**Plug-in fan module for a 1U network switch**

**Who needs it and why**
- Data-hall technicians, who must replace a failed fan while the switch runs. Four modules stand side by side at the rear; three carry on while one is out.

**Goals**
- Swap with one hand and no tool, in one straight pull.
- A green or red light on the module's face shows its state.
- The switch sets the fan's speed and reads it back.
- Air enters at the face. Our colour code for this is a blue grip.

**Targets**
- 100,000 modules a year; a middle-priced product.
- Carry off 75 W with the air warming by 15 K at most.
- Mass up to 150 g; at most 30 mm in front of the face.
- Release force 5 to 15 N.
- Withstand a 50 N pull and a 30 N sideways push on the grip.
- Conductive contact with the bay on all four sides, against radio noise.
- A 5 mm rod must not reach the blades.
- Moulded plastics rated UL 94 V-0.
- Indoor use, running day and night.

**What it fits**
- Bay: 47.3 mm wide, 41.6 mm high, flat floor. A low stop meets the module 73 mm behind its face. The side walls may be pierced.
- Card-edge socket: 1.0 mm pitch, for a 1.6 mm card whose tip ends 84.5 mm behind the face. The slot is 1.8 mm high with 0.5 mm chamfers; its middle is 6.5 mm right of the bay's centre and 9.75 mm above its floor. The body is 12 mm wide, with free room beside it.
- The socket supplies 12 V at up to 2 A and takes up to 30 N to unplug.

**Making it**
- We build network equipment, with our own press and moulding shops.
- No welding or painting line.
- At most one moving side core in a mould.

**Design reasoning**

## What 41.6 mm of height decides

Carrying 75 W at a rise of 15 K takes 75 / (1.2 × 1,005 × 15) = 0.00415 m³/s, or 4.15 l/s. The largest standard fan for the bay is 40 mm square, which leaves 1.6 mm of height for everything else. I choose one 28 mm deep that moves 28.6 CFM, or 13.5 l/s, in free air. It draws 11 W / 12 V = 0.92 A, and two of its four wires carry the speed command and the reading.

The other loads are 50 N along the grip, 30 N across it, 30 N at the card and 25 N of the thumb's drag on the button.

| Choice | Taken | Alternative | Why it loses |
| --- | --- | --- | --- |
| Body | folded 0.8 mm steel | moulded shell, 1.5 mm floor | 40 + 1.5 leaves 0.1 mm in the bay, and it would need plating as a shield |
| Fan | one, 28 mm deep | two in series, 56 mm | they end 67 mm back, 17.9 mm from the card's tip; the board is 41.4 mm long |
| Latch | sprung leaf with a button | thumbscrews | several turns each, not one pull |
| Grip | loop on edge at the right | 7 mm bar across the face | covers 7/35 = 20% of the grille |
| Light | pipe from the board | lamps at the face | a second board and another cable past the fan |
| Card | floating | clamped | could sit 0.35 mm off at 1.0 mm pitch |

## A box closed without welding

The tray is one stamping. Its floor slides on the bay's floor. The grille folds from the left wall, and the grille's flanges have ears that reach the right wall. The two handle screws pass through wall and ears into the handle, and so close the box. At the rear the floor folds up and forward into a deck 7 mm high; its tabs lie in slots of the walls, and a waist in each slot holds them.

Sheet of 1.2 mm would add half to a tray of roughly 60 g and pass the 150 g limit, so 0.8 mm stays.

Behind the fan the walls sweep down to rails 10 mm high, which frees the outlet. The hexagons are 4.1 mm across flats at 4.9 mm pitch: (4.1/4.9)² = 70% open.

At the outlet the fan is open by 8.5 mm between hub and duct, which would let a 5 mm rod through to the blades. A flat steel guard puts a ring 1.2 mm wide in the middle and leaves (38 - 21)/4 - 1.2/2 = 3.65 mm. The fan's two screws hold its arms, and the right arm lies in a recess of the carrier. The guard weighs under 1 g and covers 19% of the outlet.

Six domes, 0.3 mm high, centre the tray with 0.35 mm of play a side. D-shaped conductive gaskets, 1.3 mm high, fill gaps of 0.7 mm above and below and 0.65 mm at the sides. At the ends of the play a gap opens to 1.0 mm, and the gasket still touches.

## Pinch, then pull

The fan sits 2 mm left of centre, which leaves 4.2 mm at its right for the latch. A 0.5 mm leaf is riveted inside the right wall 34.8 mm back. Its two folded teeth stand 1.8 mm out of the wall and 1.15 mm into openings in the bay's wall. Long rear ramps let them ride in; square front faces hold.

The leaf's tongue passes through the grille and carries the button, inside the handle's loop. The thumb presses it towards a web in the loop, where a finger lies. The web stops the button's front edge after 4.1 mm. Taking the leaf as hinged 21 mm back, the teeth's front faces sink 4.1 × 15.4/34.4 = 1.8 mm. They need 1.15 mm, or 1.5 mm with the tray hard against the right side.

The leaf is set 6° towards the wall, so that it returns firmly. At the thumb that adds 2.9 mm to a 3.3 mm stroke. Force, taking the rear's width throughout: 3 × 190,000 × (16.9 × 0.5³/12) × 6.2 / 41.2³ = 8.9 N. Stress beside the rivet holes: 8.9 × 41.2 / (12.7 × 0.5²/6) = 690 MPa, against roughly 1,000 MPa for full-hard strip.

A 50 N pull acts on the teeth about 2.3 mm outside the leaf. This turns them outward, deeper into the bay. It bends the 8.2 mm neck with 50 × 2.3 / (8.2 × 0.5²/6) = 340 MPa.

## Meeting a socket nobody can see

The carrier's two prongs reach 4.1 mm beyond the card and splay by 1.2 mm a side, so they find the socket first. The card floats 0.4 mm each way, more than the tray's 0.35 mm.

The screw's 4 mm shoulder bears on the steel deck and leaves 0.3 mm above the card. The card's tip can then rise 0.3 × 34.4/18 = 0.57 mm but drop only 0.18 mm. I therefore seat the card's middle at 9.4 mm, 0.35 mm below the slot's, and the chamfers lift it.

## Light through a fan hole

Two upper fan holes take screws and the lower right one a peg. The lower left one, 3.5 mm wide, is free for a 2.8 mm clear pipe. It climbs to the board and turns to the lamps with bends of 8 mm radius or more. Its inlet widens to 4.8 mm to take in both lamps.

## Materials and processes at 100,000 a year

| Piece | Material | Process | What it asks of the shape |
| --- | --- | --- | --- |
| Tray | galvanised steel DX51D | progressive die, precoated strip | one thickness, 0.8 mm bend radius, corner reliefs |
| Latch spring | stainless spring steel 301 | progressive die, tumbled | 2 mm radius at the teeth |
| Outlet guard | stainless spring steel 301 | blanked from 0.5 mm strip, tumbled | flat; no web under 1 mm |
| Handle | PC-ABS V0, blue | moulded, two halves | 1° draft; a groove cores out the loop |
| Button | PC-ABS V0, black | moulded, one side core; heat-staked | slot, catch windows and a boss |
| Carrier | PC-ABS V0, blue | moulded, one side core | draft; 3° faces at the pipe's window |
| Light pipe | PC V0, clear | moulded, polished tool | gentle bends, gate off the optical faces |
| Board | FR4 | etched, plated, populated | corners cut back 0.9 mm |
| Gaskets | fabric over foam | profile cut to length | one section for all four |
| Labels | PET | cut film | flat seats |

Bought: fan, header and plug, rivets, screws and washers.

## Order of assembly

1. Rivet the leaf into the tray; push on the button and stake it.
2. Put the handle's legs through the grille and screw them.
3. Join carrier, pipe, guard and fan, with the fan's leads through the guard's ring; lower them in and push forward until both snaps catch.
4. Lay in the board and drive its shoulder screw.
5. Tighten the two fan screws and plug in the fan.
6. Stick on gaskets and labels.

## Check against the brief

| Target | Verdict |
| --- | --- |
| Bay, 47.3 × 41.6 mm | met: 46.6 over the domes, 41.3 high; only the gaskets are squeezed |
| Stop at 73 mm, card tip at 84.5 mm | met: plugging in pushes the card back by its float, which would leave its tip 0.4 mm short, so the card reaches 84.9 mm when free and 84.9 - 0.4 = 84.5 mm when plugged in; under the prongs the stop may be 3.2 mm high |
| Blind mating with the socket | to be tested; only 0.05 mm of sideways float is left for tolerances. In height, a card tipped fully down is 0.35 + 0.18 = 0.53 mm low, and the chamfer catches 0.9 + 0.5 - 0.8 = 0.6 mm, which leaves 0.07 mm; on a deck 0.2 mm lower the card would meet the socket 0.13 mm below its chamfer, so its tip needs a 0.3 mm bevel on both faces, not in the model yet; the float must grow by the sideways tolerances, still to be added up |
| 30 mm in front | met: 25.8 mm |
| 150 g | met: 132 g |
| 75 W at 15 K | to be tested in the switch; needs 31% of free flow, or 4/3 × 31 = 41% while three modules do the work of four; test that with the bay open |
| 12 V, 2 A | running met, 0.92 A; starting to be tested |
| Speed set and read | the four-wire fan allows it; the card's tracks and contacts aren't drawn yet and need the socket's pin list |
| One hand, no tool | the hand that pinches also pulls; its effort, up to 30 N for the socket plus the gaskets' drag, is to be tested |
| Release 5 to 15 N | 8.9 N calculated at the end of the stroke, nearer 7.9 N with the narrower neck; with the tray centred the teeth clear at (2 + 2.9) × 7.9/6.2 = 6.2 N, or, with the tray hard against the left side and only 0.8 mm to sink, at (1.4 + 2.9) × 7.9/6.2 = 5.5 N; to be tested with the gaskets' drag. With half the set, 1.4 mm at the thumb, the centred teeth would clear at (2 + 1.4) × 7.9/6.2 = 4.3 N, too little |
| 50 N pull | met by calculation: leaf 340 of roughly 1,000 MPa; the upper rivet, nearly in line with the teeth, takes 50 × 7.4/7 = 53 N, or 53/3.1 = 17 MPa, and soft steel shears above 200; handle screws bear with 25/(2.2 × 4.4) = 2.6 MPa and the thumb's 25 N on the button's stud with 25/(3 × 0.5) = 17 MPa, in plastic that yields near 50 |
| 30 N to unplug | met at the card: its screw's shoulder bears with 30/(4 × 1.6) = 4.7 MPa, and FR4 takes over 100; the deck's give is to be tested |
| 30 N sideways | to be tested: up to 46 MPa in the legs at the screws if the grille gives no support, near the plastic's limit; calculate that support before release, or widen the 5.4 mm tenons |
| Contact on four sides | met along the gaskets; the corners between them stay open, so shielding is to be tested |
| 5 mm rod | met at the face: 4.1 mm holes; met at the outlet, which lies inside the switch, but the rotor still spins as the module is pulled out: the guard leaves 3.65 mm, and with 0.5 mm of play for the fan and 0.2 mm for the guard at most 4.35 mm. The guard's drag on the air is to be tested |
| V-0 plastics | specified throughout; the makers must still confirm the rating at the thinnest walls, about 1 mm in our mouldings and 0.5 mm in the fan's header |
| Green or red light, blue grip | grip met; light to be tested, as the program leaves the lamps out; they must first be chosen and drawn |
| Indoors, day and night | zinc-coated and stainless steel suit indoor air; fan life to be tested |
| No welding or paint, one side core | met |
| Middle price | not costed |

Weak spots that stay open:
- The right fan screw clamps the plastic upright with 0.15 N m / (0.2 × 2.5 mm) = 300 N, about 15 MPa. The plastic will relax; the screws' locking patch stops them turning but doesn't keep the clamp, so the upright needs a steel sleeve.
- The right gasket half covers the handle screws; a new handle means a new gasket.
- With the tray hard against the right side, the teeth's crests brush the bay's edge on the way out: they sink 4.1 × 11.8/34.4 = 1.4 of 1.5 mm. They must move from 9.2 to 8 mm back, to sink 1.55 mm.
- Board and plug stand in the lower part of the outlet air; the airflow test must include them.
- The origin label's upper rear corner overhangs the wall's sweep by about 0.4 mm; cut 1 mm off its rear end.

design.py (build123d, millimetres) builds the pieces and their assembly, and ends with product, the parts list, where each made piece names the folder of its shop programs. Its other words: bodies: what moves as one, the first standing still; joins: how the copies of a body hold; joints: a tree, each at 0 in the pose drawn; flexible: thin and springy; stops: copies that meet at the end of a range; cables: drawn only; order: each copy with the way it comes from, and how far; show: about six seconds of the product at work; stands: false if it is held, hung or bolted down; mounted: what a wall, door or bench holds; set: formed after fitting; slack: loose by nature, but captive; part_of: the larger machine; limbs: a latch, tab or flap that bends as part of its piece; yearly: how many are made in a year; spec: the ratings, loads, sizes and flows of such a product; tools: tool points with their payload. Part 1 of 2:

FILE: design.py
"""Hot-swap fan module for a 1U switch. x runs across the grille, y from the grille to the plug, z up from the tray's underside."""
import math

from build123d import *


# Fan: the standard 40 mm frame, holes of 3.5 on a square of 32
FAN, FAN_DEPTH, FAN_PITCH, FAN_HOLE, FAN_FLANGE = 40, 28, 32, 3.5, 3.6
FAN_BARREL, FAN_RIB = 42.6, 6.8
FAN_BORE, FAN_HUB, FAN_BASE, TIP_GAP, BLADES, VANES = 38, 21, 8, 0.4, 5, 7
GUARD_T, GUARD_RING, GUARD_ARM, GUARD_HOLE = 0.5, 1.2, 5, 2.9  # the outlet guard's thickness, the widths of its ring and arms, and its screw holes

# Tray; it slides on its floor in a bay of 47.3 x 41.6, which fits between the 1.0 skins of a 1U box
WIDTH, HEIGHT, LENGTH, T = 46, 41.3, 73, 0.8
BEND_R = T
BEND = BEND_R + T
SIDE, INNER, MID = WIDTH / 2, WIDTH / 2 - T, T + FAN / 2  # MID is the height of the fan's axis
GRILLE_H = 40.2  # its flanges lie below the walls' edges, which leaves each gasket 0.7 of room in the bay
LOW, HIGH = MID - GRILLE_H / 2, MID + GRILLE_H / 2
CORNER = BEND + 0.4  # two bends end this far from the corner where they meet
WALL_FRONT, WALL_REAR, RAIL, SWEEP, CHAMFER = 0.5, 42, 10, 27, 2
FAN_X, FAN_FRONT = -2, 11
FAN_REAR, FAN_XS, FAN_ZS = FAN_FRONT + FAN_DEPTH, (FAN_X - FAN_PITCH / 2, FAN_X + FAN_PITCH / 2), (MID - FAN_PITCH / 2, MID + FAN_PITCH / 2)
FLOOR_FRONT, FLOOR_REAR = FAN_FRONT + 0.3, LENGTH - CORNER
RELIEF, TOE = 1, 0.2  # slits at the front ends of the floor's and the ears' bends; ahead of them the walls clear the bay's floor
PLAY, SLACK = 0.25, 0.4  # room beside a stamped face, and at a catch behind the fan, whose depth strays by 0.3
FLANGE, FLANGE_SIDE = 9.2, 21.8
STOP_XS, STOP_W, STOP_H, STOP_NOTCH = (-16.3, 14.3), 4, 2.5, 1.2  # tabs in front of the fan
EYE_R, FAN_THREAD, EYE_COLLAR = 2.6, 2.5, 0.9  # the upper tabs end in eyes with tapped collars
DECK_FRONT, DECK_TOP = 53.5, 7
DECK_SIDE, DECK_THREAD, DECK_COLLAR = 18.5, 3, 1  # the punches that fold the walls pass beside the deck; its collar is tapped
DECK_TABS, DECK_TAB_W, WAIST = (57.8, 67.8), 6, 1.6  # a punched waist in each slot holds its tab, in place of a stake
HEX_PITCH, HEX_WEB, HEX_ROWS, HEX_COLUMNS, HEX_FIRST = 4.9, 0.8, 9, 8, -18.1
FIELD_LEFT, FIELD_RIGHT, FIELD_H = -20.4, 15.1, 35
FIXING_Y, FIXING_ZS = 5.6, (MID - 15, MID + 15)
POCKET_D, POCKET_H, FIXING_HOLE = 6, 0.8, 2.8
LIP_FACE, LIP_H = INNER - 0.02, 3.2  # two lips of the grille lie on the right wall and close the shield
EAR_FACE, EAR_FRONT, EAR_H = LIP_FACE - POCKET_H, CORNER + RELIEF, 7.7  # the flanges' ears lie on the pockets and end clear of the lips
DIMPLES, DIMPLE = [(13.7, z) for z in FIXING_ZS] + [(50.8, 4.5)], (4.4, 0.3)  # low domes that ride into the bay and centre the tray
TOOTH_WINDOW = (5, 13.6, 4.8, 7.8)  # front, rear, and its edges from the middle height
RIGHT_SLOT, LEFT_SLOT = (33.8, 36, 31, 36.6), (FAN_REAR, 42.7, 3.2, 11.5)  # front, rear, bottom, top

# Handle
HANDLE_LEFT, WEB_FACE, HANDLE_RIGHT = 14.8, 16.2, 21.4
LOOP_Y, LOOP_OUT, LOOP_IN, LOOP_EDGE = -6.8, 19, 12, 1.2
LOOP_MID = (LOOP_OUT + LOOP_IN) / 2
GROOVE_W, GROOVE_DEPTH, GROOVE_END, WEB_EDGE = 2, 4.4, -4, -11.5
RECESS_R, RECESS_EDGE, RECESS_DEPTH = 17.2, -12.8, 0.2
TENON_W, TENON_END, TENON_FACE, PILOT = 5.4, 9.6, EAR_FACE - T, 1.8
DRAFT = 1

# Latch spring, of full-hard strip, and button; heights are from the fan's axis
LEAF_T, LEAF_R = 0.5, 2
TONGUE, FORK_SLOT = 5.5, (2.8, 4.6)  # the outer prongs are slimmed so that they spring
LEAF_TIP, FORK_END, BARB, BARB_Y, SLOT_T, SLOT_RIBS = -8.2, 3.6, 0.35, -5, 1, (1.6, 2.6)
STUD_Y, STUD_D = -5, 3  # the button is heat-staked through the middle prong, which takes the thumb's pull
TOOTH_FRONT, TOOTH_CREST, TOOTH_REAR, TOOTH_OUT, TOOTH_ROOT = 5.6, 9.2, 12.9, 1.8, 4.6
LEAF_END, LEAF_LOW, LEAF_KNEE, LEAF_SET = 38.2, -11.4, 21, 6  # set: degrees toward the wall at the knee
RIVET_Y, RIVET_ZS, RIVET_D, RIVET_HEAD = 34.8, (-7.4, -0.4), 2, 3.1  # flush, under the label
RIVET_HOLE = RIVET_D + 0.1
BUTTON_BACK, BUTTON_FACE, BUTTON_REAR, BUTTON_Y, BUTTON_R = 20.3, 23.8, -1.4, -3.1, 10.3
DISH_Y, DISH_D, DISH_DEPTH = -6.4, 9.6, 0.45
CATCH_WINDOW = (LEAF_TIP - 0.2, BARB_Y + 0.2, TONGUE + 0.05, 7.6)  # front, rear, and its edges from the middle height
LATCH_SWING = math.degrees(math.atan((BUTTON_BACK - WEB_FACE) / (LEAF_KNEE - BUTTON_Y + BUTTON_R)))

# Board and carrier; the board's origin is its screw hole
BOARD_X, BOARD_Y, BOARD_Z, BOARD_T = 6.5, 65.5, DECK_TOP + 1.6, 1.6
BOARD_TOP = BOARD_Z + BOARD_T
FLOAT, SHOULDER_D = 0.4, 4  # the board floats this far each way on its shoulder screw
LIFT = 0.3  # room under the screw's head; the board rocks in it, so that its tip floats about as far in height as the board does across
SHOULDER_L, BOARD_HOLE = BOARD_TOP - DECK_TOP + LIFT, SHOULDER_D + 2 * FLOAT
BOARD_W, BOARD_FRONT, BOARD_SHOULDER = 12, -22, 11
EDGE_W, EDGE_TIP, EDGE_LEAD = 10.2, 19 + FLOAT, 0.9  # card edge: 1.0 pitch, 1.6 thick, its corners cut back as a lead-in; plugging in pushes it back by the float
HEADER_Y, LAMP_Y = -18, 5.3
CHANNEL, RAIL_T, RAIL_TOP, PRONG_TIP, FOOT_END, FOOT_Z = BOARD_W + 2 * FLOAT, 1.7, 13, 89, 78, 3.2
LEAD_IN, FLARE, PRONG_END = 4, 1.2, 1  # the prongs splay at their tips
UPRIGHT_T, UPRIGHT_LEFT, TAB_TOP, TAB_H, SNAP = 2, 11, RIGHT_SLOT[3] - SLACK, 3.8, 0.8
SEAT_FRONT, PEG_D, PEG_L, UPRIGHT_HOLE, SADDLE = 50.5, FAN_HOLE - 2 * PLAY, 4, 3.2, (2, 8.5)
SHUT_OFF = 3  # degrees on both faces of the pipe's window, where the mould's core shuts on its cavity
CARD_SWING = math.degrees(math.atan(FLOAT / (BOARD_Y - SEAT_FRONT)))
ARM_T, ARM_ROOT, SLIT = 1.1, 26, 1.1  # a slit frees the upright's edge as the tab's spring, from this height up

# The fan's header and plug: PH wire-to-board, 4 poles at 2.0
HEADER_PITCH, HEADER, HEADER_OFFSET, PLUG, PLUG_H = 2, (9.9, 4.5, 6), 0.55, (8.9, 3.5, 4), 2
LEADS, LEAD_D = ("black", "red", "yellow", "blue"), 1

# Light pipe: through the fan's lower left hole, up on to the deck and across to the lamps
PIPE_X, PIPE_Z, LENS_D, LENS_HOLE = FAN_XS[0], FAN_ZS[0], 2, 2.2
PIPE_D, PIPE_RISE, PIPE_HIGH, PIPE_TURN, PIPE_ARM, PIPE_PLAY = 2.8, (41, 53.5), BOARD_TOP + 0.4, 8, 1.3, 0.1
PIPE_MOUTH, MOUTH_L = 4.8, 3.5  # its inlet widens to take in both lamps
PIPE_Y, PIPE_END = BOARD_Y + LAMP_Y, BOARD_X - CHANNEL / 2 - PIPE_PLAY

# Gaskets, labels and screws
GASKET_W, GASKET_H, GASKET_Y, GASKET_LONG, GASKET_SHORT = 4.4, 1.3, 3.1, 43, 37
LABEL_T, ORIGIN_LABEL, BARCODE_LABEL = 0.1, (33.6, 10.4), (32, 6.6)
ORIGIN_AT, BARCODES_AT = (30.6, 16.9), [(24.5, 16.1), (24.5, 27.7)]
SCREW_D, SCREW_L, SCREW_HEAD, SCREW_NECK = 2.2, 6, 5.4, (2.7, 1.4)  # a cone under the thin head carries its socket
SHOULDER_HEAD, SHOULDER_THREAD_L = (6, 2.2), 4
CAP_HEAD, CAP_L, WASHER = (4.5, 2.5), 35, (6, 2.7, 0.5)  # the fan's screws: ISO 4762 and ISO 7089, M2.5

UP, DOWN = (Align.CENTER, Align.CENTER, Align.MIN), (Align.CENTER, Align.CENTER, Align.MAX)


def rounded(corners):
    """A face through corners (u, v) or (u, v, radius)."""
    clockwise = sum(a[0] * b[1] - a[1] * b[0] for a, b in zip(corners, corners[1:] + corners[:1])) < 0
    with BuildSketch() as face:
        Polygon(*[c[:2] for c in corners[::-1 if clockwise else 1]], align=None)
        for u, v, *radius in corners:
            if radius:
                fillet(face.vertices().sort_by_distance((u, v, 0))[0], radius[0])
    return face.sketch


def span(u0, u1, v0, v1):
    """The corners of a rectangle."""
    return [(u0, v0), (u1, v0), (u1, v1), (u0, v1)]


def folded(points, thick=T, radius=BEND_R):
    """The section of a sheet whose middle runs through the points."""
    with BuildSketch() as section:
        with BuildLine():
            FilletPolyline(*points, radius=radius + thick / 2)
        trace(line_width=thick)
    return section.sketch


def at_x(x):
    return Plane.YZ.offset(x)


def at_y(y):
    """Sketched in x and z; it faces the grille."""
    return Plane.XZ.offset(-y)


def wall_corners(front, ends):
    """A wall's outline in y and z, from the floor's rear end over the top to the floor's front end."""
    return [(FLOOR_REAR, BEND), (LENGTH, BEND + 1.6, 0.5), (LENGTH, RAIL, 1.5), (WALL_REAR, RAIL, SWEEP), (WALL_REAR, HEIGHT, 2),
            (front + CHAMFER, HEIGHT, 0.5), *ends, (front + CHAMFER, TOE, 0.5), (FLOOR_FRONT - RELIEF, TOE, 0.4),
            (FLOOR_FRONT - RELIEF, CORNER + 0.1, 0.45), (FLOOR_FRONT, CORNER + 0.1, 0.45)]


RIGHT_WALL = wall_corners(WALL_FRONT, [(WALL_FRONT, HEIGHT - CHAMFER, 0.5), (WALL_FRONT, CHAMFER, 0.5)])
LEFT_WALL = wall_corners(BEND, [(BEND, HIGH - CORNER), (BEND, LOW + CORNER)])
# Half a slot in y and z from its tab's middle; the waist leaves just the room that the rail needs to swing on to the tab
HALF_SLOT = [(WAIST / 2 - 0.2, -T / 2 - 0.03), (WAIST / 2, -T), (DECK_TAB_W / 2 + PLAY, -T, 0.4), (DECK_TAB_W / 2 + PLAY, T + 0.1, 0.4), (WAIST / 2, T + 0.1), (WAIST / 2 - 0.2, T / 2 + 0.2)]
DECK_SLOTS = [[(y + s * u, DECK_TOP - T / 2 + v, *r) for s in (1, -1) for u, v, *r in HALF_SLOT[::s]] for y in DECK_TABS]
RIGHT_WINDOWS = [span(*RIGHT_SLOT), *DECK_SLOTS, *[span(*TOOTH_WINDOW[:2], MID + s * TOOTH_WINDOW[2], MID + s * TOOTH_WINDOW[3]) for s in (-1, 1)]]
LEFT_WINDOWS = [span(*LEFT_SLOT), *DECK_SLOTS]


def deck_edge():
    """The deck's right edge in x and y, from its front to the rear end of the last tab."""
    corners = []
    for y in DECK_TABS:
        front, rear = y - DECK_TAB_W / 2, y + DECK_TAB_W / 2
        corners += [(DECK_SIDE, front, 0.5), (SIDE, front), (SIDE, rear), (DECK_SIDE, rear, 0.5)]
    return [(DECK_SIDE, DECK_FRONT), *corners[:-1], (SIDE - CORNER, rear)]


def grille_edge(lip):
    """The grille's right edge in x and z from the bottom: notches for a tenon, the leaf and a tenon, and between them lips that reach to x = lip."""
    leaf, low, high = TONGUE + BARB + PLAY, *[FIXING_ZS[1] - MID + s * (TENON_W / 2 + PLAY) for s in (-1, 1)]
    half = [(FAN_X + FAN / 2, leaf), (lip, leaf), (lip, low), (WEB_FACE - PLAY, low), (WEB_FACE - PLAY, high), (FLANGE_SIDE, high)]
    return [(x, MID - h) for x, h in half[::-1]] + [(x, MID + h) for x, h in half]


def stop_corners(x, eye=None):
    """A stop for the fan, in x and the height from its flange, from its bend on; eye is the x of its tapped hole."""
    left, right, shoulder, end = x - STOP_W / 2, x + STOP_W / 2, BEND + 0.1, HIGH - FAN_ZS[1] + EYE_R
    if eye is None:
        return [(left, BEND), (left, STOP_H), (right, STOP_H), (right, BEND)]
    return [(left, BEND), (left, shoulder), (eye - EYE_R, shoulder, 0.5), (eye - EYE_R, end, 2), (eye + EYE_R, end, 2), (right, shoulder), (right, BEND)]


LOWER_STOPS, UPPER_STOPS = [stop_corners(x) for x in STOP_XS], [stop_corners(x, eye) for x, eye in zip(STOP_XS, FAN_XS)]


def flange_corners(stops, ear):
    """A flange of the grille in x and y, from its left end; stops lists the corners of each stop, and the ear reaches to x = ear."""
    notch, edge = [(STOP_W / 2 + STOP_NOTCH, FLANGE), (STOP_W / 2 + STOP_NOTCH, FLANGE - STOP_NOTCH), (STOP_W / 2, FLANGE - STOP_NOTCH)], []
    for x, stop in zip(STOP_XS, stops):
        edge += [*[(x - u, y) for u, y in notch], *stop, *[(x + u, y) for u, y in notch[::-1]]]
    return [(CORNER - SIDE, CORNER), (-FLANGE_SIDE, CORNER + 1), (-FLANGE_SIDE, FLANGE, 0.5), *edge,
            (ear, FLANGE), (ear, EAR_FRONT), (EAR_FACE - CORNER, EAR_FRONT, 0.35), (EAR_FACE - CORNER, CORNER), (FLANGE_SIDE, CORNER)]


def honeycomb():
    """The grille's holes in x and z, by (row, column); those at the border are cut short."""
    field = rounded(span(FIELD_LEFT, FIELD_RIGHT, MID - FIELD_H / 2, MID + FIELD_H / 2))
    cells = {}
    for row in range(HEX_ROWS):
        for column in range(HEX_COLUMNS):
            if row or column:  # the lens takes the first cell
                with BuildSketch() as cell:
                    with Locations((HEX_FIRST + HEX_PITCH * (column - row % 2 / 2), MID + (row - HEX_ROWS // 2) * HEX_PITCH * math.sqrt(3) / 2)):
                        RegularPolygon((HEX_PITCH - HEX_WEB) / 2, 6, major_radius=False, rotation=30)
                    add(field, mode=Mode.INTERSECT)
                if cell.sketch.area > 1.5:
                    cells[row, column] = cell.sketch
    return cells


def emboss(d, h):
    """The outside of a round emboss that rises from z = 0, with walls at 45 degrees."""
    with BuildPart() as form:
        Cone(d / 2 + h, d / 2, h, align=UP)
        fillet(form.edges().sort_by(Axis.Z)[-1], 0.3)
    return form.part


def dome(d, h):
    """A cap of a sphere that rises from z = 0."""
    with BuildPart() as cap:
        with BuildSketch(Plane.XZ):
            with BuildLine():
                Polyline((d / 2, 0), (0, 0), (0, h))
                TangentArc((0, h), (d / 2, 0), tangent=(1, 0))
            make_face()
        revolve()
    return cap.part


def make_tray():
    m, deck, lips = T / 2, deck_edge(), grille_edge(LIP_FACE - BEND)
    with BuildPart() as tray:
        # Floor and walls
        with BuildSketch(at_y(FLOOR_REAR)):
            add(folded([(m - SIDE, CORNER), (m - SIDE, m), (SIDE - m, m), (SIDE - m, CORNER)]))
        extrude(amount=FLOOR_REAR - FLOOR_FRONT)
        for x, corners, windows in ((INNER, RIGHT_WALL, RIGHT_WINDOWS), (-SIDE, LEFT_WALL, LEFT_WINDOWS)):
            with BuildSketch(at_x(x)):
                add(rounded(corners + [(FLOOR_FRONT, BEND)]))
                add([rounded(w) for w in windows], mode=Mode.SUBTRACT)
            extrude(amount=T)
        # The floor's rear end folds up and forward into a deck, whose tabs lie in the rails
        with BuildSketch(Plane.YZ):
            add(folded([(FLOOR_REAR, m), (LENGTH - m, m), (LENGTH - m, DECK_TOP - m), (FLOOR_REAR - 0.2, DECK_TOP - m)]))
        extrude(amount=SIDE - CORNER, both=True)
        with BuildSketch(Plane.XY.offset(DECK_TOP)):
            add(rounded(deck + [(-x, *rest) for x, *rest in deck[::-1]]))
        extrude(amount=-T)
        # The grille folds from the left wall, its flanges from the grille
        with BuildSketch(Plane.XY.offset(LOW + CORNER)):
            add(folded([(m - SIDE, CORNER), (m - SIDE, m), (CORNER - SIDE, m)]))
        extrude(amount=GRILLE_H - 2 * CORNER)
        with BuildSketch(at_x(CORNER - SIDE)):
            add(folded([(CORNER, LOW + m), (m, LOW + m), (m, HIGH - m), (CORNER, HIGH - m)]))
        extrude(amount=FLANGE_SIDE + SIDE - CORNER)
        with BuildSketch(Plane.XY.offset(LOW), Plane.XY.offset(HIGH - T)):
            add(rounded(flange_corners([[], []], EAR_FACE - BEND)[:-1]))
        extrude(amount=T)
        # Each flange has two stops for the fan, and an ear that the handle's screw ties to the right wall
        for face, way, stops in ((LOW, 1, LOWER_STOPS), (HIGH, -1, UPPER_STOPS)):
            z = face + way * m
            with BuildSketch(*[at_x(x) for x in STOP_XS]):
                add(folded([(FLANGE - STOP_NOTCH, z), (FAN_FRONT - m, z), (FAN_FRONT - m, face + way * (BEND + 0.1))]))
            extrude(amount=STOP_W / 2, both=True)
            with BuildSketch(at_y(FAN_FRONT)):
                add([rounded([(x, face + way * h, *r) for x, h, *r in stop]) for stop in stops])
            extrude(amount=T)
            with BuildSketch(at_y(FLANGE)):
                add(folded([(EAR_FACE - CORNER, z), (EAR_FACE - m, z), (EAR_FACE - m, face + way * EAR_H)]))
            extrude(amount=FLANGE - EAR_FRONT)
        # Tapped collars for the fan's two screws and the board's
        eyes = [(Plane((x, FAN_FRONT, FAN_ZS[1]), z_dir=(0, 1, 0)), FAN_THREAD, EYE_COLLAR) for x in FAN_XS]
        for face, d, h in [*eyes, (Plane((BOARD_X, BOARD_Y, DECK_TOP)), DECK_THREAD, DECK_COLLAR)]:
            with Locations(face):
                Cylinder((d + T) / 2, T + h, align=DOWN)
                Hole(d / 2, T + h)
        # Dimples stand out of both walls; pockets for the handle's screws stand in
        dimple, pocket = dome(*DIMPLE), emboss(POCKET_D, POCKET_H)
        forms = [(dimple, Plane((s * SIDE, y, z), z_dir=(s, 0, 0))) for s in (-1, 1) for y, z in DIMPLES]
        forms += [(pocket, Plane((INNER, FIXING_Y, z), z_dir=(-1, 0, 0))) for z in FIXING_ZS]
        for depth, mode in ((0, Mode.ADD), (T, Mode.SUBTRACT)):
            add([face.offset(-depth) * form for form, face in forms], mode=mode)
        with Locations(*[Plane((SIDE, FIXING_Y, z), z_dir=(1, 0, 0)) for z in FIXING_ZS]):
            Hole(FIXING_HOLE / 2, SIDE - TENON_FACE)
        with Locations(*[Plane((SIDE, RIVET_Y, MID + z), z_dir=(1, 0, 0)) for z in RIVET_ZS]):
            CounterSinkHole(RIVET_HOLE / 2, RIVET_HEAD / 2, T, 90)
        # The honeycomb, and ways through the grille for the tenons, the leaf and the lens
        with BuildSketch(at_y(T)):
            add(list(honeycomb().values()))
            add(rounded(lips))
            with Locations((PIPE_X, PIPE_Z)):
                Circle(LENS_HOLE / 2)
        extrude(amount=T, mode=Mode.SUBTRACT)
        for (x, low), (_, high) in (lips[3:5], lips[7:9]):
            with BuildSketch(Plane.XY.offset(low)):
                add(folded([(x - 1, m), (LIP_FACE - m, m), (LIP_FACE - m, LIP_H)]))
            extrude(amount=high - low)
    return tray.part

def leaf_corners(tooth):
    """The leaf in y and z, from the tail's upper corner round the tongue; tooth lists a tooth's corners from its rear end."""
    neck = TOOTH_ROOT - LEAF_T
    half = [(TOOTH_REAR + 2, TONGUE), (TOOTH_REAR + 1, neck), (TOOTH_REAR, neck), *tooth, (TOOTH_FRONT, neck), (TOOTH_FRONT - 0.8, neck), (TOOTH_FRONT - 1.2, TONGUE, 0.5),
            (BARB_Y, TONGUE), (BARB_Y, TONGUE + BARB), (BARB_Y - 0.6, TONGUE + BARB), (LEAF_TIP, TONGUE - 0.3), (LEAF_TIP, FORK_SLOT[1] - 0.2),
            (BARB_Y + 1, FORK_SLOT[1] + 0.15), (FORK_END, FORK_SLOT[1], 0.85), (FORK_END, FORK_SLOT[0], 0.85), (LEAF_TIP, FORK_SLOT[0], 0.5)]
    return [(LEAF_END, TONGUE, 1), *half, *[(y, -z, *r) for y, z, *r in half[::-1]], (LEAF_KNEE - 2, LEAF_LOW, 2), (LEAF_END, LEAF_LOW, 1)]


# A tooth in x and y: a steep front face that holds, and a long ramp that the bay's edge rides up
TOOTH = [(SIDE - 0.2, TOOTH_REAR), (SIDE + TOOTH_OUT, TOOTH_CREST, 1), (SIDE + TOOTH_OUT, TOOTH_FRONT, 0.4)]

def make_latch_spring():
    m, rise = LEAF_T / 2, TOOTH_ROOT + LEAF_R + LEAF_T / 2
    with BuildPart() as leaf:
        with BuildSketch(at_y(TOOTH_REAR)):
            add(folded([(SIDE + TOOTH_OUT, -rise), (INNER - m, -rise), (INNER - m, rise), (SIDE + TOOTH_OUT, rise)], LEAF_T, LEAF_R))
        extrude(amount=TOOTH_REAR - TOOTH_FRONT)
        with BuildSketch():
            add(rounded([(0, TOOTH_REAR), *TOOTH, (0, TOOTH_FRONT)]))
        extrude(amount=MID, both=True, mode=Mode.INTERSECT)
        with BuildSketch(at_x(INNER)):
            add(rounded(leaf_corners([])))
            with Locations(*[(RIVET_Y, z) for z in RIVET_ZS]):
                Circle(RIVET_HOLE / 2, mode=Mode.SUBTRACT)
            with Locations((STUD_Y, 0)):
                Circle(STUD_D / 2, mode=Mode.SUBTRACT)
        extrude(amount=-LEAF_T)
    return leaf.part


def button_slot():
    """The room for the leaf's fork; ribs guide its middle prong."""
    with BuildPart() as slot:
        with BuildSketch(at_y(BUTTON_REAR)):
            add(rounded(span(INNER - LEAF_T - 0.05, INNER + 0.05, -CATCH_WINDOW[2], CATCH_WINDOW[2])))
            for low, high in ((-CATCH_WINDOW[2], -SLOT_RIBS[1]), (-SLOT_RIBS[0], SLOT_RIBS[0]), (SLOT_RIBS[1], CATCH_WINDOW[2])):
                add(rounded(span(INNER + 0.15 - SLOT_T, INNER + 0.15, low, high)))
        extrude(amount=BUTTON_REAR - CATCH_WINDOW[0])
    return slot.part


def button_windows():
    """Two windows in the button's back, whose rear faces catch the fork's barbs."""
    with BuildPart() as windows:
        with BuildSketch(at_x(BUTTON_BACK)):
            add([rounded(span(*CATCH_WINDOW[:2], s * CATCH_WINDOW[2], s * CATCH_WINDOW[3])) for s in (-1, 1)])
        extrude(amount=INNER + 0.15 - BUTTON_BACK)
    return windows.part


def make_button(staked=True):
    dish_r = (DISH_D**2 / 4 + DISH_DEPTH**2) / (2 * DISH_DEPTH)
    with BuildPart() as button:
        with BuildSketch(at_x(BUTTON_BACK)):
            with BuildLine():
                Polyline((BUTTON_Y, BUTTON_R), (BUTTON_REAR, BUTTON_R), (BUTTON_REAR, -BUTTON_R), (BUTTON_Y, -BUTTON_R))
                ThreePointArc((BUTTON_Y, -BUTTON_R), (BUTTON_Y - BUTTON_R, 0), (BUTTON_Y, BUTTON_R))
            make_face()
        extrude(amount=BUTTON_FACE - BUTTON_BACK, taper=DRAFT)
        fillet(button.faces().sort_by(Axis.X)[-1].edges().sort_by(Axis.Y)[:-1], 1)
        with Locations((BUTTON_FACE - DISH_DEPTH + dish_r, DISH_Y, 0)):
            Sphere(dish_r, mode=Mode.SUBTRACT)
        add([button_slot(), button_windows()], mode=Mode.SUBTRACT)
        # A boss on its back is pressed flush while hot, which drives a stud across the slot
        with BuildSketch(at_x(INNER + 0.15 if staked else BUTTON_BACK)):
            with Locations((STUD_Y, 0)):
                Circle(STUD_D / 2)
        extrude(amount=-SLOT_T)
    return button.part


def loop(section, end):
    """A section in x and radius, carried round the handle's loop and along both legs to y = end."""
    with BuildPart() as body:
        with BuildSketch(at_y(LOOP_Y)) as start:
            add(section)
        revolve(axis=Axis((0, LOOP_Y, 0), (1, 0, 0)), revolution_arc=180)
        extrude([*start.sketch.faces(), *start.sketch.mirror(Plane.XY).faces()], amount=end - LOOP_Y, dir=(0, 1, 0))
    return body.part


def segment(radius, edge):
    """The part of a circle about the loop's centre that lies in front of y = edge."""
    with BuildSketch() as face:
        with Locations((LOOP_Y, 0)):
            Circle(radius)
        split(bisect_by=at_x(edge), keep=Keep.BOTTOM)
        fillet(face.vertices().group_by(Axis.X)[-1], 1)
    return face.sketch


def make_handle():
    slope = math.tan(math.radians(DRAFT))
    left, right, floor = slope * (WEB_FACE - HANDLE_LEFT), slope * (HANDLE_RIGHT - WEB_FACE), HANDLE_RIGHT - GROOVE_DEPTH
    with BuildPart() as handle:
        add(loop(rounded([(HANDLE_LEFT, LOOP_IN + left, LOOP_EDGE), (WEB_FACE, LOOP_IN), (HANDLE_RIGHT, LOOP_IN + right, LOOP_EDGE / 2),
                          (HANDLE_RIGHT, LOOP_OUT - right, LOOP_EDGE), (WEB_FACE, LOOP_OUT), (HANDLE_LEFT, LOOP_OUT - left, LOOP_EDGE)]), 0))
        # The web that the finger lies on, and that stops the button
        with BuildSketch(at_x(HANDLE_LEFT)):
            add(segment(LOOP_MID, WEB_EDGE))
        extrude(amount=WEB_FACE - HANDLE_LEFT)
        with BuildSketch(at_x(HANDLE_LEFT)):
            add(segment(RECESS_R, RECESS_EDGE))
        extrude(amount=RECESS_DEPTH, mode=Mode.SUBTRACT)
        with BuildSketch(at_x(HANDLE_RIGHT)):
            with BuildLine() as path:
                Line((GROOVE_END, LOOP_MID), (LOOP_Y, LOOP_MID))
                ThreePointArc((LOOP_Y, LOOP_MID), (LOOP_Y - LOOP_MID, 0), (LOOP_Y, -LOOP_MID))
                Line((LOOP_Y, -LOOP_MID), (GROOVE_END, -LOOP_MID))
            SlotArc(path.wire(), GROOVE_W)
        extrude(amount=-GROOVE_DEPTH, taper=2 * DRAFT, mode=Mode.SUBTRACT)
        fillet(handle.edges().filter_by_position(Axis.X, floor - 0.01, floor + 0.01).filter_by(Plane.YZ), 0.5)
        # Tenons pass through the grille and take the screws
        with BuildSketch(at_x(WEB_FACE)):
            add([rounded(span(-0.15, TENON_END, z - MID - TENON_W / 2, z - MID + TENON_W / 2)) for z in FIXING_ZS])
        extrude(amount=TENON_FACE - WEB_FACE, taper=DRAFT)
        with Locations(*[Plane((TENON_FACE, FIXING_Y, z - MID), z_dir=(1, 0, 0)) for z in FIXING_ZS]):
            Hole(PILOT / 2)
    return handle.part


# The prong's tapered underside in y and z, from the foot that hangs behind the tray
PRONG_UNDERSIDE = [(FOOT_END, 6.4), (PRONG_TIP, BOARD_Z)]
# The upright's back, drafted both ways from the deck's level
UPRIGHT_BACK = [(FAN_REAR + UPRIGHT_T + 0.3, CORNER), (FAN_REAR + UPRIGHT_T + 0.4, DECK_TOP), (FAN_REAR + UPRIGHT_T, T + FAN)]


def pipe_window():
    """An arch through the left rail, open below, which holds the pipe's end before the lamps"""
    half, rise, rail = PIPE_MOUTH / 2 + PIPE_PLAY, PIPE_D / 2 + PIPE_PLAY, BOARD_X - (CHANNEL + RAIL_T) / 2
    top = PIPE_HIGH + rise
    foot = RAIL_T / 2 + (top - DECK_TOP) * math.tan(math.radians(SHUT_OFF))
    with BuildPart() as window:
        with BuildSketch(at_x(rail)):
            add(rounded([(PIPE_Y - half, PIPE_HIGH), (PIPE_Y - half - 0.1, DECK_TOP), (PIPE_Y + half + 0.1, DECK_TOP), (PIPE_Y + half, PIPE_HIGH)]))
            with Locations((PIPE_Y, PIPE_HIGH)):
                Ellipse(half, rise)
        extrude(amount=RAIL_T, both=True)
        with BuildSketch(at_y(PIPE_Y)):
            add(rounded([(rail - foot, DECK_TOP), (rail + foot, DECK_TOP), (rail + RAIL_T / 2, top), (rail - RAIL_T / 2, top)]))
        extrude(amount=PIPE_MOUTH, both=True, mode=Mode.INTERSECT)
    return window.part


def guard_arm(side, width):
    """An arm of the outlet guard in x and z, from the fan's axis to its upper screw hole on one side."""
    with BuildSketch() as arm:
        with Locations((FAN_X + side * FAN_PITCH / 4, MID + FAN_PITCH / 4)):
            SlotCenterToCenter(FAN_PITCH / math.sqrt(2), width, rotation=side * 45)
    return arm.sketch


def make_outlet_guard():
    """A ring midway between the fan's hub and its duct, on two arms that the fan's screws hold."""
    middle = (FAN_HUB + FAN_BORE) / 4
    with BuildPart() as guard:
        with BuildSketch(at_y(FAN_REAR)):
            with Locations((FAN_X, MID)):
                Circle(middle + GUARD_RING / 2)
            add([guard_arm(s, GUARD_ARM) for s in (-1, 1)])
            with Locations((FAN_X, MID)):
                Circle(middle - GUARD_RING / 2, mode=Mode.SUBTRACT)
            with Locations(*[(x, FAN_ZS[1]) for x in FAN_XS]):
                Circle(GUARD_HOLE / 2, mode=Mode.SUBTRACT)
        extrude(amount=-GUARD_T)
    return guard.part


def make_carrier():
    right, back = INNER - PLAY, FAN_REAR + UPRIGHT_T
    rails = [BOARD_X + s * (CHANNEL + RAIL_T) / 2 for s in (-1, 1)]
    with BuildPart() as guides:
        # Two rails beside the board run out into prongs that splay, as a lead-in for the socket
        with BuildSketch(Plane.XY.offset(DECK_TOP)) as rail_plan:
            for s, front in ((-1, SEAT_FRONT), (1, back - 1)):
                corners = [(0, front), (0, PRONG_TIP - LEAD_IN), (FLARE, PRONG_TIP), (FLARE + PRONG_END, PRONG_TIP), (RAIL_T, PRONG_TIP - LEAD_IN - 1), (RAIL_T, front)]
                add(rounded([(BOARD_X + s * (CHANNEL / 2 + u), y) for u, y in corners]))
        extrude(amount=RAIL_TOP - DECK_TOP, taper=DRAFT)
        extrude(rail_plan.sketch, amount=FOOT_Z - DECK_TOP, taper=DRAFT)
        with BuildSketch(Plane.YZ):
            add(rounded([(FAN_REAR, DECK_TOP), (LENGTH + SLACK, DECK_TOP), (LENGTH + SLACK + 0.1, FOOT_Z), (FOOT_END - 0.1, FOOT_Z), *PRONG_UNDERSIDE,
                         (PRONG_TIP, BOARD_TOP + 0.7), (PRONG_TIP - 4, RAIL_TOP, 6), (FAN_REAR, RAIL_TOP)]))
        extrude(amount=SIDE, both=True, mode=Mode.INTERSECT)
    with BuildPart() as carrier:
        # The upright lies on the fan's rear flange, clear of its duct
        with BuildSketch(at_x(UPRIGHT_LEFT)):
            add(rounded([(FAN_REAR, UPRIGHT_BACK[0][1]), *UPRIGHT_BACK, (FAN_REAR, UPRIGHT_BACK[-1][1])]))
        extrude(amount=right - UPRIGHT_LEFT)
        with BuildSketch(at_y(FAN_REAR)):
            with Locations((FAN_X, MID)):
                Circle(FAN_BORE / 2 + 0.2)
            with Locations((FAN_XS[1], FAN_ZS[1])):
                Circle(UPRIGHT_HOLE / 2)
            spring = right - ARM_T
            add(rounded([(spring - SLIT, ARM_ROOT, 0.5), (spring, ARM_ROOT, 0.5), (spring, TAB_TOP), (right, TAB_TOP), (right, TAB_TOP + SLIT), (spring - SLIT, TAB_TOP + SLIT, 0.5)]))
        extrude(amount=-2 * UPRIGHT_T, mode=Mode.SUBTRACT)
        # The guard's right arm lies in a recess, between the fan and the upright
        with BuildSketch(at_y(FAN_REAR)):
            add(guard_arm(1, GUARD_ARM + 2 * PLAY))
        extrude(amount=-GUARD_T, mode=Mode.SUBTRACT)
        with BuildSketch(at_y(FAN_REAR)):
            with Locations((FAN_XS[1], FAN_ZS[0])):
                Circle(PEG_D / 2)
        extrude(amount=PEG_L, taper=2 * DRAFT)
        # The spring's tab catches in the right wall
        front, catch = RIGHT_SLOT[0] + 0.1, RIGHT_SLOT[1] - SLACK
        with BuildSketch(Plane.XY.offset(TAB_TOP)):
            add(rounded([(spring, FAN_REAR), (spring + 0.1, front), (right, front), (INNER + SNAP, catch - 0.4), (INNER + SNAP, catch), (right, catch), (right, FAN_REAR)]))
        extrude(amount=-TAB_H)
        add(guides.part)
        # The board's seat, open under the header's pins; the screw's shoulder passes through its slot and bears on the deck
        with BuildSketch(Plane.XY.offset(DECK_TOP)):
            add(rounded([(rails[0], SEAT_FRONT), (rails[1], SEAT_FRONT), (rails[1], back), (right - 1, back), (right - 1, back + 4, 2), (rails[1], DECK_FRONT + 6), (rails[1], BOARD_Y + BOARD_SHOULDER), (rails[0], BOARD_Y + BOARD_SHOULDER)]))
            with Locations((BOARD_X, BOARD_Y)):
                SlotCenterToCenter(2 * SLACK, SHOULDER_D + 2 * PLAY, rotation=90, mode=Mode.SUBTRACT)
        extrude(amount=BOARD_Z - DECK_TOP)
        # The pipe lies on a saddle outside the rail, under the window's arch
        with BuildSketch(Plane.XY.offset(DECK_TOP)):
            add(rounded(span(rails[0] - RAIL_T / 2 - SADDLE[0], rails[0], PIPE_Y - SADDLE[1] / 2, PIPE_Y + SADDLE[1] / 2)))
        extrude(amount=PIPE_HIGH - PIPE_D / 2 - DECK_TOP)
        add(pipe_window(), mode=Mode.SUBTRACT)
    return carrier.part


def pipe_rise(drop=0):
    """The pipe's middle line in y and z from the fan's inlet face to its turn, lowered by drop."""
    (y0, y1), low, high = PIPE_RISE, PIPE_Z - drop, PIPE_HIGH - drop
    with BuildLine() as line:
        Line((FAN_FRONT, low), (y0, low))
        up = TangentArc((y0, low), ((y0 + y1) / 2, (low + high) / 2), tangent=(1, 0))
        TangentArc(up @ 1, (y1, high), tangent=up % 1)
        Line((y1, high), (PIPE_Y - PIPE_TURN, high))
    return line.wire()


def make_light_pipe():
    wall, (front, rear, bottom, _) = 0.1 - INNER, LEFT_SLOT
    half, catch = PIPE_Z - bottom - SLACK, rear - SLACK
    with BuildPart() as arm:
        # A snap arm follows the rise; its end bears on the fan and its barb catches in the left wall
        with BuildSketch(Plane.YZ):
            with BuildLine():
                upper, lower = pipe_rise(-half), pipe_rise(half)
                add([upper, lower])
                Line(upper @ 0, lower @ 0)
                Line(upper @ 1, lower @ 1)
            make_face()
        extrude(amount=-SIDE)
        with BuildSketch():
            root = PIPE_RISE[1]
            add(rounded([(wall + PIPE_ARM, front), (wall, front), (wall, front + SLACK), (-INNER - SNAP, catch - 0.6), (-INNER - SNAP, catch), (wall, catch), (wall, root + 2, 1), (PIPE_X, root + 2), (PIPE_X, root), (wall + PIPE_ARM, root, 0.5)]))
        extrude(amount=MID, mode=Mode.INTERSECT)
    with BuildPart() as pipe:
        with BuildLine() as path:
            add(Plane.YZ.offset(PIPE_X) * pipe_rise())
            TangentArc((PIPE_X, PIPE_Y - PIPE_TURN, PIPE_HIGH), (PIPE_X + PIPE_TURN, PIPE_Y, PIPE_HIGH), tangent=(0, 1, 0))
        with BuildSketch(at_y(FAN_FRONT)):
            with Locations((PIPE_X, PIPE_Z)):
                Circle(PIPE_D / 2)
        sweep(path=path.wire())
        for x, width in ((PIPE_X + PIPE_TURN, PIPE_D), (PIPE_END - MOUTH_L, PIPE_MOUTH)):
            with BuildSketch(at_x(x)):
                with Locations((PIPE_Y, PIPE_HIGH)):
                    Ellipse(width / 2, PIPE_D / 2)
        loft()
        extrude(pipe.faces().sort_by(Axis.X)[-1], amount=MOUTH_L)
        # It tapers to the lens, so that no step spills the light
        with Locations(Plane((PIPE_X, T, PIPE_Z), z_dir=(0, 1, 0))):
            Cone(LENS_D / 2, PIPE_D / 2, FAN_FRONT - T, align=UP)
            Cylinder(LENS_D / 2, T + SLACK, align=DOWN)
        add(arm.part)
    return pipe.part


BOARD_EDGE = [(BOARD_W / 2, BOARD_FRONT, 1), (BOARD_W / 2, BOARD_SHOULDER - 1), (EDGE_W / 2, BOARD_SHOULDER, 1), (EDGE_W / 2, EDGE_TIP - EDGE_LEAD), (EDGE_W / 2 - EDGE_LEAD, EDGE_TIP)]
BOARD_OUTLINE = BOARD_EDGE + [(-x, *rest) for x, *rest in BOARD_EDGE[::-1]]


def make_board():
    with BuildPart() as board:
        with BuildSketch():
            add(rounded(BOARD_OUTLINE))
            Circle(BOARD_HOLE / 2, mode=Mode.SUBTRACT)
        extrude(amount=BOARD_T)
    return board.part


def make_gasket(length):
    """A D section of fabric over foam, with adhesive on its flat side."""
    with BuildPart() as gasket:
        with BuildSketch(Plane.YZ):
            Ellipse(GASKET_W / 2, GASKET_H)
            split(bisect_by=Plane.XZ, keep=Keep.BOTTOM)
        extrude(amount=length / 2, both=True)
    return gasket.part


def make_long_gasket():
    return make_gasket(GASKET_LONG)


def make_short_gasket():
    return make_gasket(GASKET_SHORT)


def make_label(face):
    with BuildPart() as label:
        add(face)
        extrude(amount=LABEL_T)
    return label.part


def make_origin_label():
    return make_label(RectangleRounded(*ORIGIN_LABEL, 1).face())


def make_barcode_label():
    return make_label(RectangleRounded(*BARCODE_LABEL, 0.8).face())


def make_airflow_label():
    return make_label(segment(RECESS_R - 0.3, RECESS_EDGE - 0.3).face())


def blade(z0, z1, leans, thick):
    """A cambered blade from the hub to the duct between two heights; leans are its angles at both ends."""
    with BuildPart() as foil:
        for r, lean in zip((FAN_HUB / 2 - 3, FAN_BORE / 2 + 0.5), leans):
            c, s = math.cos(math.radians(lean)), math.sin(math.radians(lean))
            half = (z1 - z0) / abs(s) / 2
            with BuildSketch(Plane((r, 0, (z0 + z1) / 2), (0, c, s), (1, 0, 0))):
                with BuildLine():
                    ThreePointArc((-half, 0), (0, half / 8 + thick), (half, 0))
                    ThreePointArc((half, 0), (0, half / 8), (-half, 0))
                make_face()
        loft()
    return foil.part


def make_fan_frame():
    """The outlet face lies on z = 0."""
    with BuildPart() as frame:
        with BuildSketch(Plane.XZ):
            r, flare = FAN_BARREL / 2, FAN_FLANGE + 2.5
            Polygon((0, 0), (r + 1.5, 0), (r + 1.5, FAN_FLANGE), (r, flare), (r, FAN_DEPTH), (0, FAN_DEPTH), align=None)
        revolve()
        Box(FAN, FAN, FAN_DEPTH, align=UP, mode=Mode.INTERSECT)
        with BuildSketch(Plane.XY, Plane.XY.offset(FAN_DEPTH - FAN_FLANGE)):
            RectangleRounded(FAN, FAN, (FAN - FAN_PITCH) / 2)
        extrude(amount=FAN_FLANGE)
        with GridLocations(FAN_PITCH, FAN_PITCH, 2, 2):
            Cylinder(FAN_RIB / 2, FAN_DEPTH, align=UP)
            Cylinder(FAN_HOLE / 2, FAN_DEPTH, align=UP, mode=Mode.SUBTRACT)
        Cylinder(FAN_BORE / 2, FAN_DEPTH, align=UP, mode=Mode.SUBTRACT)
        Cylinder(FAN_HUB / 2, FAN_BASE, align=UP)
        with PolarLocations(0, VANES):
            add(blade(0.3, FAN_BASE - 0.3, (105, 110), 0.9))
    return frame.part


def make_fan_rotor():
    low, high = FAN_BASE + 0.4, FAN_DEPTH - 1
    with BuildPart() as rotor:
        with Locations((0, 0, (low + high) / 2)):
            Cylinder(FAN_HUB / 2, high - low)
        fillet(rotor.edges().group_by(Axis.Z)[-1], 2)
        with PolarLocations(0, BLADES):
            add(blade(low + 1, high - 2.5, (58, 34), 0.9))
        Cylinder(FAN_BORE / 2 - TIP_GAP, 2 * FAN_DEPTH, mode=Mode.INTERSECT)
    return rotor.part


def make_header():
    with BuildPart() as header:
        Box(*HEADER, align=UP)
        with Locations((0, 0, HEADER[2])):
            Box(*PLUG, align=DOWN, mode=Mode.SUBTRACT)
    return header.part


def make_plug():
    with BuildPart() as plug:
        with Locations((0, 0, HEADER[2])):
            Box(PLUG[0] + 0.04, PLUG[1] + 0.04, PLUG[2], align=DOWN)
            Box(*HEADER[:2], PLUG_H, align=UP)
    return plug.part


def make_screw(head, edge, shank, drive):
    """The head, of a diameter and a height, stands on z = 0; shank lists the diameters and depths of the corners below it."""
    d, height = head
    with BuildPart() as screw:
        with BuildSketch(Plane.XZ):
            add(rounded([(0, height), (d / 2, height, edge), (d / 2, 0), *[(across / 2, -depth) for across, depth in shank], (0, -shank[-1][1])]))
        revolve()
        with BuildSketch(Plane.XY.offset(height)):
            add(drive)
        extrude(amount=-1.2, mode=Mode.SUBTRACT)
    return screw.part


def make_handle_screw():
    shank = [(SCREW_NECK[0], 0), (SCREW_D, SCREW_NECK[1]), (SCREW_D, SCREW_L)]
    return make_screw((SCREW_HEAD, POCKET_H - 0.1), 0.3, shank, RegularPolygon(0.75, 6, major_radius=False))

def make_board_screw():
    shank = [(SHOULDER_D, 0), (SHOULDER_D, SHOULDER_L), (DECK_THREAD, SHOULDER_L), (DECK_THREAD, SHOULDER_L + SHOULDER_THREAD_L)]
    return make_screw(SHOULDER_HEAD, 1.1, shank, Rectangle(2.8, 0.7) + Rectangle(0.7, 2.8))


def make_fan_screw():
    return make_screw(CAP_HEAD, 0.25, [(FAN_THREAD, 0), (FAN_THREAD, CAP_L)], RegularPolygon(1, 6, major_radius=False))


def make_washer():
    outside, bore, thick = WASHER
    with BuildPart() as washer:
        Cylinder(outside / 2, thick, align=UP)
        Hole(bore / 2)
    return washer.part


def make_rivet():
    """As set; the flush head's face lies on z = 0."""
    r, head, grip = RIVET_D / 2, RIVET_HEAD / 2, T + LEAF_T
    with BuildPart() as rivet:
        with BuildSketch(Plane.XZ):
            add(rounded([(0, 0), (head, 0), (r, r - head), (r, -grip), (head, -grip), (head, -grip - 0.7, 0.4), (0, -grip - 0.7)]))
        revolve()
    return rivet.part


def point(x, y, z):
    """A point of the tray in the product, which lies on its lower gasket."""
    return [x, y, z + GASKET_H - LOW]


def place(x=0, y=0, z=0, x_dir=(1, 0, 0), z_dir=(0, 0, 1)):
    return Plane(point(x, y, z), x_dir, z_dir).location

if __name__ == "__main__":
    to_right, to_left, to_rear = ((0, 1, 0), (1, 0, 0)), ((0, 1, 0), (-1, 0, 0)), ((1, 0, 0), (0, 1, 0))
    washers_at = [(FAN_XS[0], FAN_REAR + GUARD_T), (FAN_XS[1], FAN_REAR + UPRIGHT_T + 0.05)]  # on the guard's left arm, and on the upright's drafted back
    fan, header = place(FAN_X, FAN_REAR, MID, z_dir=(0, -1, 0)), place(BOARD_X, BOARD_Y + HEADER_Y + HEADER_OFFSET, BOARD_TOP)
    long_gasket, short_gasket, handle_screw, rivet, barcode = make_long_gasket(), make_short_gasket(), make_handle_screw(), make_rivet(), make_barcode_label()
    washer, fan_screw = make_washer(), make_fan_screw()
    assembly = Compound(children=[
        place() * make_tray(),  # Tray-1
        place(z=MID) * make_latch_spring(),  # Latch spring-1
        *[place(SIDE, RIVET_Y, MID + z, *to_right) * rivet for z in RIVET_ZS],  # Rivet
        place(z=MID) * make_button(),  # Release button-1
        place(z=MID) * make_handle(),  # Handle-1
        *[place(SIDE - POCKET_H, FIXING_Y, z, *to_right) * handle_screw for z in FIXING_ZS],  # Handle screw
        fan * make_fan_frame(),  # Fan frame-1
        fan * make_fan_rotor(),  # Fan rotor-1
        place() * make_light_pipe(),  # Light pipe-1
        place() * make_carrier(),  # Carrier-1
        place() * make_outlet_guard(),  # Outlet guard-1
        *[place(x, y, FAN_ZS[1], *to_rear) * washer for x, y in washers_at],  # Washer
        *[place(x, y + WASHER[2], FAN_ZS[1], *to_rear) * fan_screw for x, y in washers_at],  # Fan screw
        place(BOARD_X, BOARD_Y, BOARD_Z) * make_board(),  # Interface board-1
        header * make_header(),  # Fan header-1
        header * make_plug(),  # Fan plug-1
        place(BOARD_X, BOARD_Y, DECK_TOP + SHOULDER_L) * make_board_screw(),  # Board screw-1
        *[place(0, GASKET_Y, z, z_dir=(0, 0, s)) * long_gasket for z, s in ((HIGH, 1), (LOW, -1))],  # Long gasket
        *[place(s * SIDE, y, MID, (0, 0, 1), (s, 0, 0)) * short_gasket for s, y in ((1, GASKET_Y), (-1, BEND + GASKET_W / 2))],  # Short gasket
        place(SIDE, *ORIGIN_AT, *to_right) * make_origin_label(),  # Origin label-1
        *[place(-SIDE, *at, *to_left) * barcode for at in BARCODES_AT],  # Barcode label
        place(HANDLE_LEFT + RECESS_DEPTH, 0, MID, *to_left) * make_airflow_label(),  # Airflow label-1
    ])

FAN_NAME = "axial fan 40 x 40 x 28, 12 V 11 W, 28.6 CFM 799 Pa, 22000 rpm, four-wire PWM"
STUCK_ON_TRAY = ["Long gasket-1", "Long gasket-2", "Short gasket-1", "Short gasket-2", "Origin label-1", "Barcode label-1", "Barcode label-2"]
product = {
    "name": "Hot-swap fan module for a 1U switch",
    "yearly": 100000,
    "pieces": {
        "Tray": {"folder": "tray", "material": "galvanised steel DX51D", "finish": "zinc steel"},
        "Latch spring": {"folder": "latch_spring", "material": "stainless spring steel 301", "finish": "stainless steel", "flexible": True},
        "Release button": {"folder": "button", "material": "PC-ABS V0", "finish": "black plastic", "set": True},
        "Handle": {"folder": "handle", "material": "PC-ABS V0", "finish": "#1f2a5c plastic"},
        "Carrier": {"folder": "carrier", "material": "PC-ABS V0", "finish": "#1f2a5c plastic"},
        "Light pipe": {"folder": "light_pipe", "material": "PC V0", "finish": "clear"},
        "Outlet guard": {"folder": "outlet_guard", "material": "stainless spring steel 301", "finish": "stainless steel"},
        "Interface board": {"folder": "board", "material": "FR4", "finish": "green plastic"},
        "Long gasket": {"folder": "long_gasket", "material": "foam", "finish": "#9a9894 fabric"},  # conductive fabric over foam
        "Short gasket": {"folder": "short_gasket", "material": "foam", "finish": "#9a9894 fabric"},  # the same profile
        "Origin label": {"folder": "origin_label", "material": "PET", "finish": "white plastic"},
        "Barcode label": {"folder": "barcode_label", "material": "PET", "finish": "white plastic"},
        "Airflow label": {"folder": "airflow_label", "material": "PET", "finish": "#262d48 plastic"},
        "Fan frame": {"bought": FAN_NAME, "material": "PBT-GF30 V0", "finish": "#2a2a2c plastic", "grams": 36},
        "Fan rotor": {"bought": FAN_NAME, "material": "PBT-GF30 V0", "finish": "black plastic", "grams": 19},
        "Fan header": {"bought": "wire-to-board header PH 2.0, 4 poles, 2 A", "material": "PA6 V0", "finish": "white plastic", "grams": 0.2},
        "Fan plug": {"bought": "crimp plug PH 2.0, 4 poles, 2 A", "material": "PA6 V0", "finish": "white plastic", "grams": 0.2},
        "Handle screw": {"bought": "wafer-head thread-forming screw for plastics 2.2 x 6", "material": "steel", "finish": "zinc steel", "grams": 0.3,
                         "threads": [{"male": True, "d": SCREW_D, "pitch": -1, "from": [0, 0, -SCREW_NECK[1]], "to": [0, 0, -SCREW_L]}]},
        "Rivet": {"bought": "countersunk solid rivet 2 x 3", "material": "steel C10C", "finish": "zinc steel", "grams": 0.1, "set": True},
        "Board screw": {"bought": "cross-recessed shoulder screw 4 x 3.5, M3, with locking patch", "material": "steel", "finish": "zinc steel", "grams": 1,
                        "threads": [{"male": True, "d": DECK_THREAD, "pitch": 0.5, "from": [0, 0, -SHOULDER_L], "to": [0, 0, -SHOULDER_L - SHOULDER_THREAD_L]}]},
        "Fan screw": {"bought": "ISO4762 M2.5x35", "finish": "zinc steel"},  # with a locking patch; 0.15 N m clamps with 300 N, 15 MPa on the upright
        "Washer": {"bought": "ISO7089 M2.5"},
    },
    "bodies": {"frame": ["Tray-1"], "rotor": ["Fan rotor-1"], "card": ["Interface board-1", "Fan header-1", "Fan plug-1"]},
    "joins": [["Rivet-1", "Latch spring-1", "stake"], ["Rivet-2", "Latch spring-1", "stake"],
              ["Release button-1", "Latch spring-1", "snap"], ["Release button-1", "Latch spring-1", "stake"],
              ["Carrier-1", "Tray-1", "snap"], ["Light pipe-1", "Tray-1", "snap"], ["Fan header-1", "Interface board-1", "solder"],
              ["Fan plug-1", "Fan header-1", "press"],  # held by its contacts and a friction lock
              ["Airflow label-1", "Handle-1", "glue"], *[[copy, "Tray-1", "glue"] for copy in STUCK_ON_TRAY]],  # self-adhesive
    "joints": [{"name": "fan", "type": "hinge", "on": "frame", "moves": "rotor", "at": point(FAN_X, FAN_REAR, MID), "axis": [0, -1, 0]},
               # The card lies loose under its screw's head; it shifts and lifts as well as swings
               {"name": "float", "type": "hinge", "on": "frame", "moves": "card", "at": point(BOARD_X, BOARD_Y, BOARD_TOP), "axis": [0, 0, 1], "range": [-CARD_SWING, CARD_SWING], "slack": True}],
    # The leaf bends all the way from its rivets, and its teeth and button move as if it were hinged at the knee
    "limbs": [{"name": "latch", "of": "Latch spring-1", "box": [[BUTTON_BACK, LEAF_TIP - 1, -MID], [SIDE + TOOTH_OUT + 1, LEAF_KNEE, MID]],
               "at": point(INNER - LEAF_T / 2, LEAF_KNEE, MID), "axis": [0, 0, -1], "range": [0, LATCH_SWING], "with": ["Release button-1"]}],
    "stops": [{"joint": "latch", "at": 0, "between": ["latch", "Tray-1"]}, {"joint": "latch", "at": LATCH_SWING, "between": ["Release button-1", "Handle-1"]}],
    # The fan's own four leads run straight from its motor to the plug, not along a vane
    "cables": [{"d": LEAD_D, "finish": f"{colour} plastic", "through": [
        ["frame", point(FAN_X + FAN_HUB / 2 - 2, FAN_REAR, MID + 1.2 * LEAD_D * (1.5 - k)), [0, 1, 0]],
        ["card", point(BOARD_X + HEADER_PITCH * (1.5 - k), BOARD_Y + HEADER_Y, BOARD_TOP + HEADER[2] + PLUG_H), [0, 0, -1]]]} for k, colour in enumerate(LEADS)],
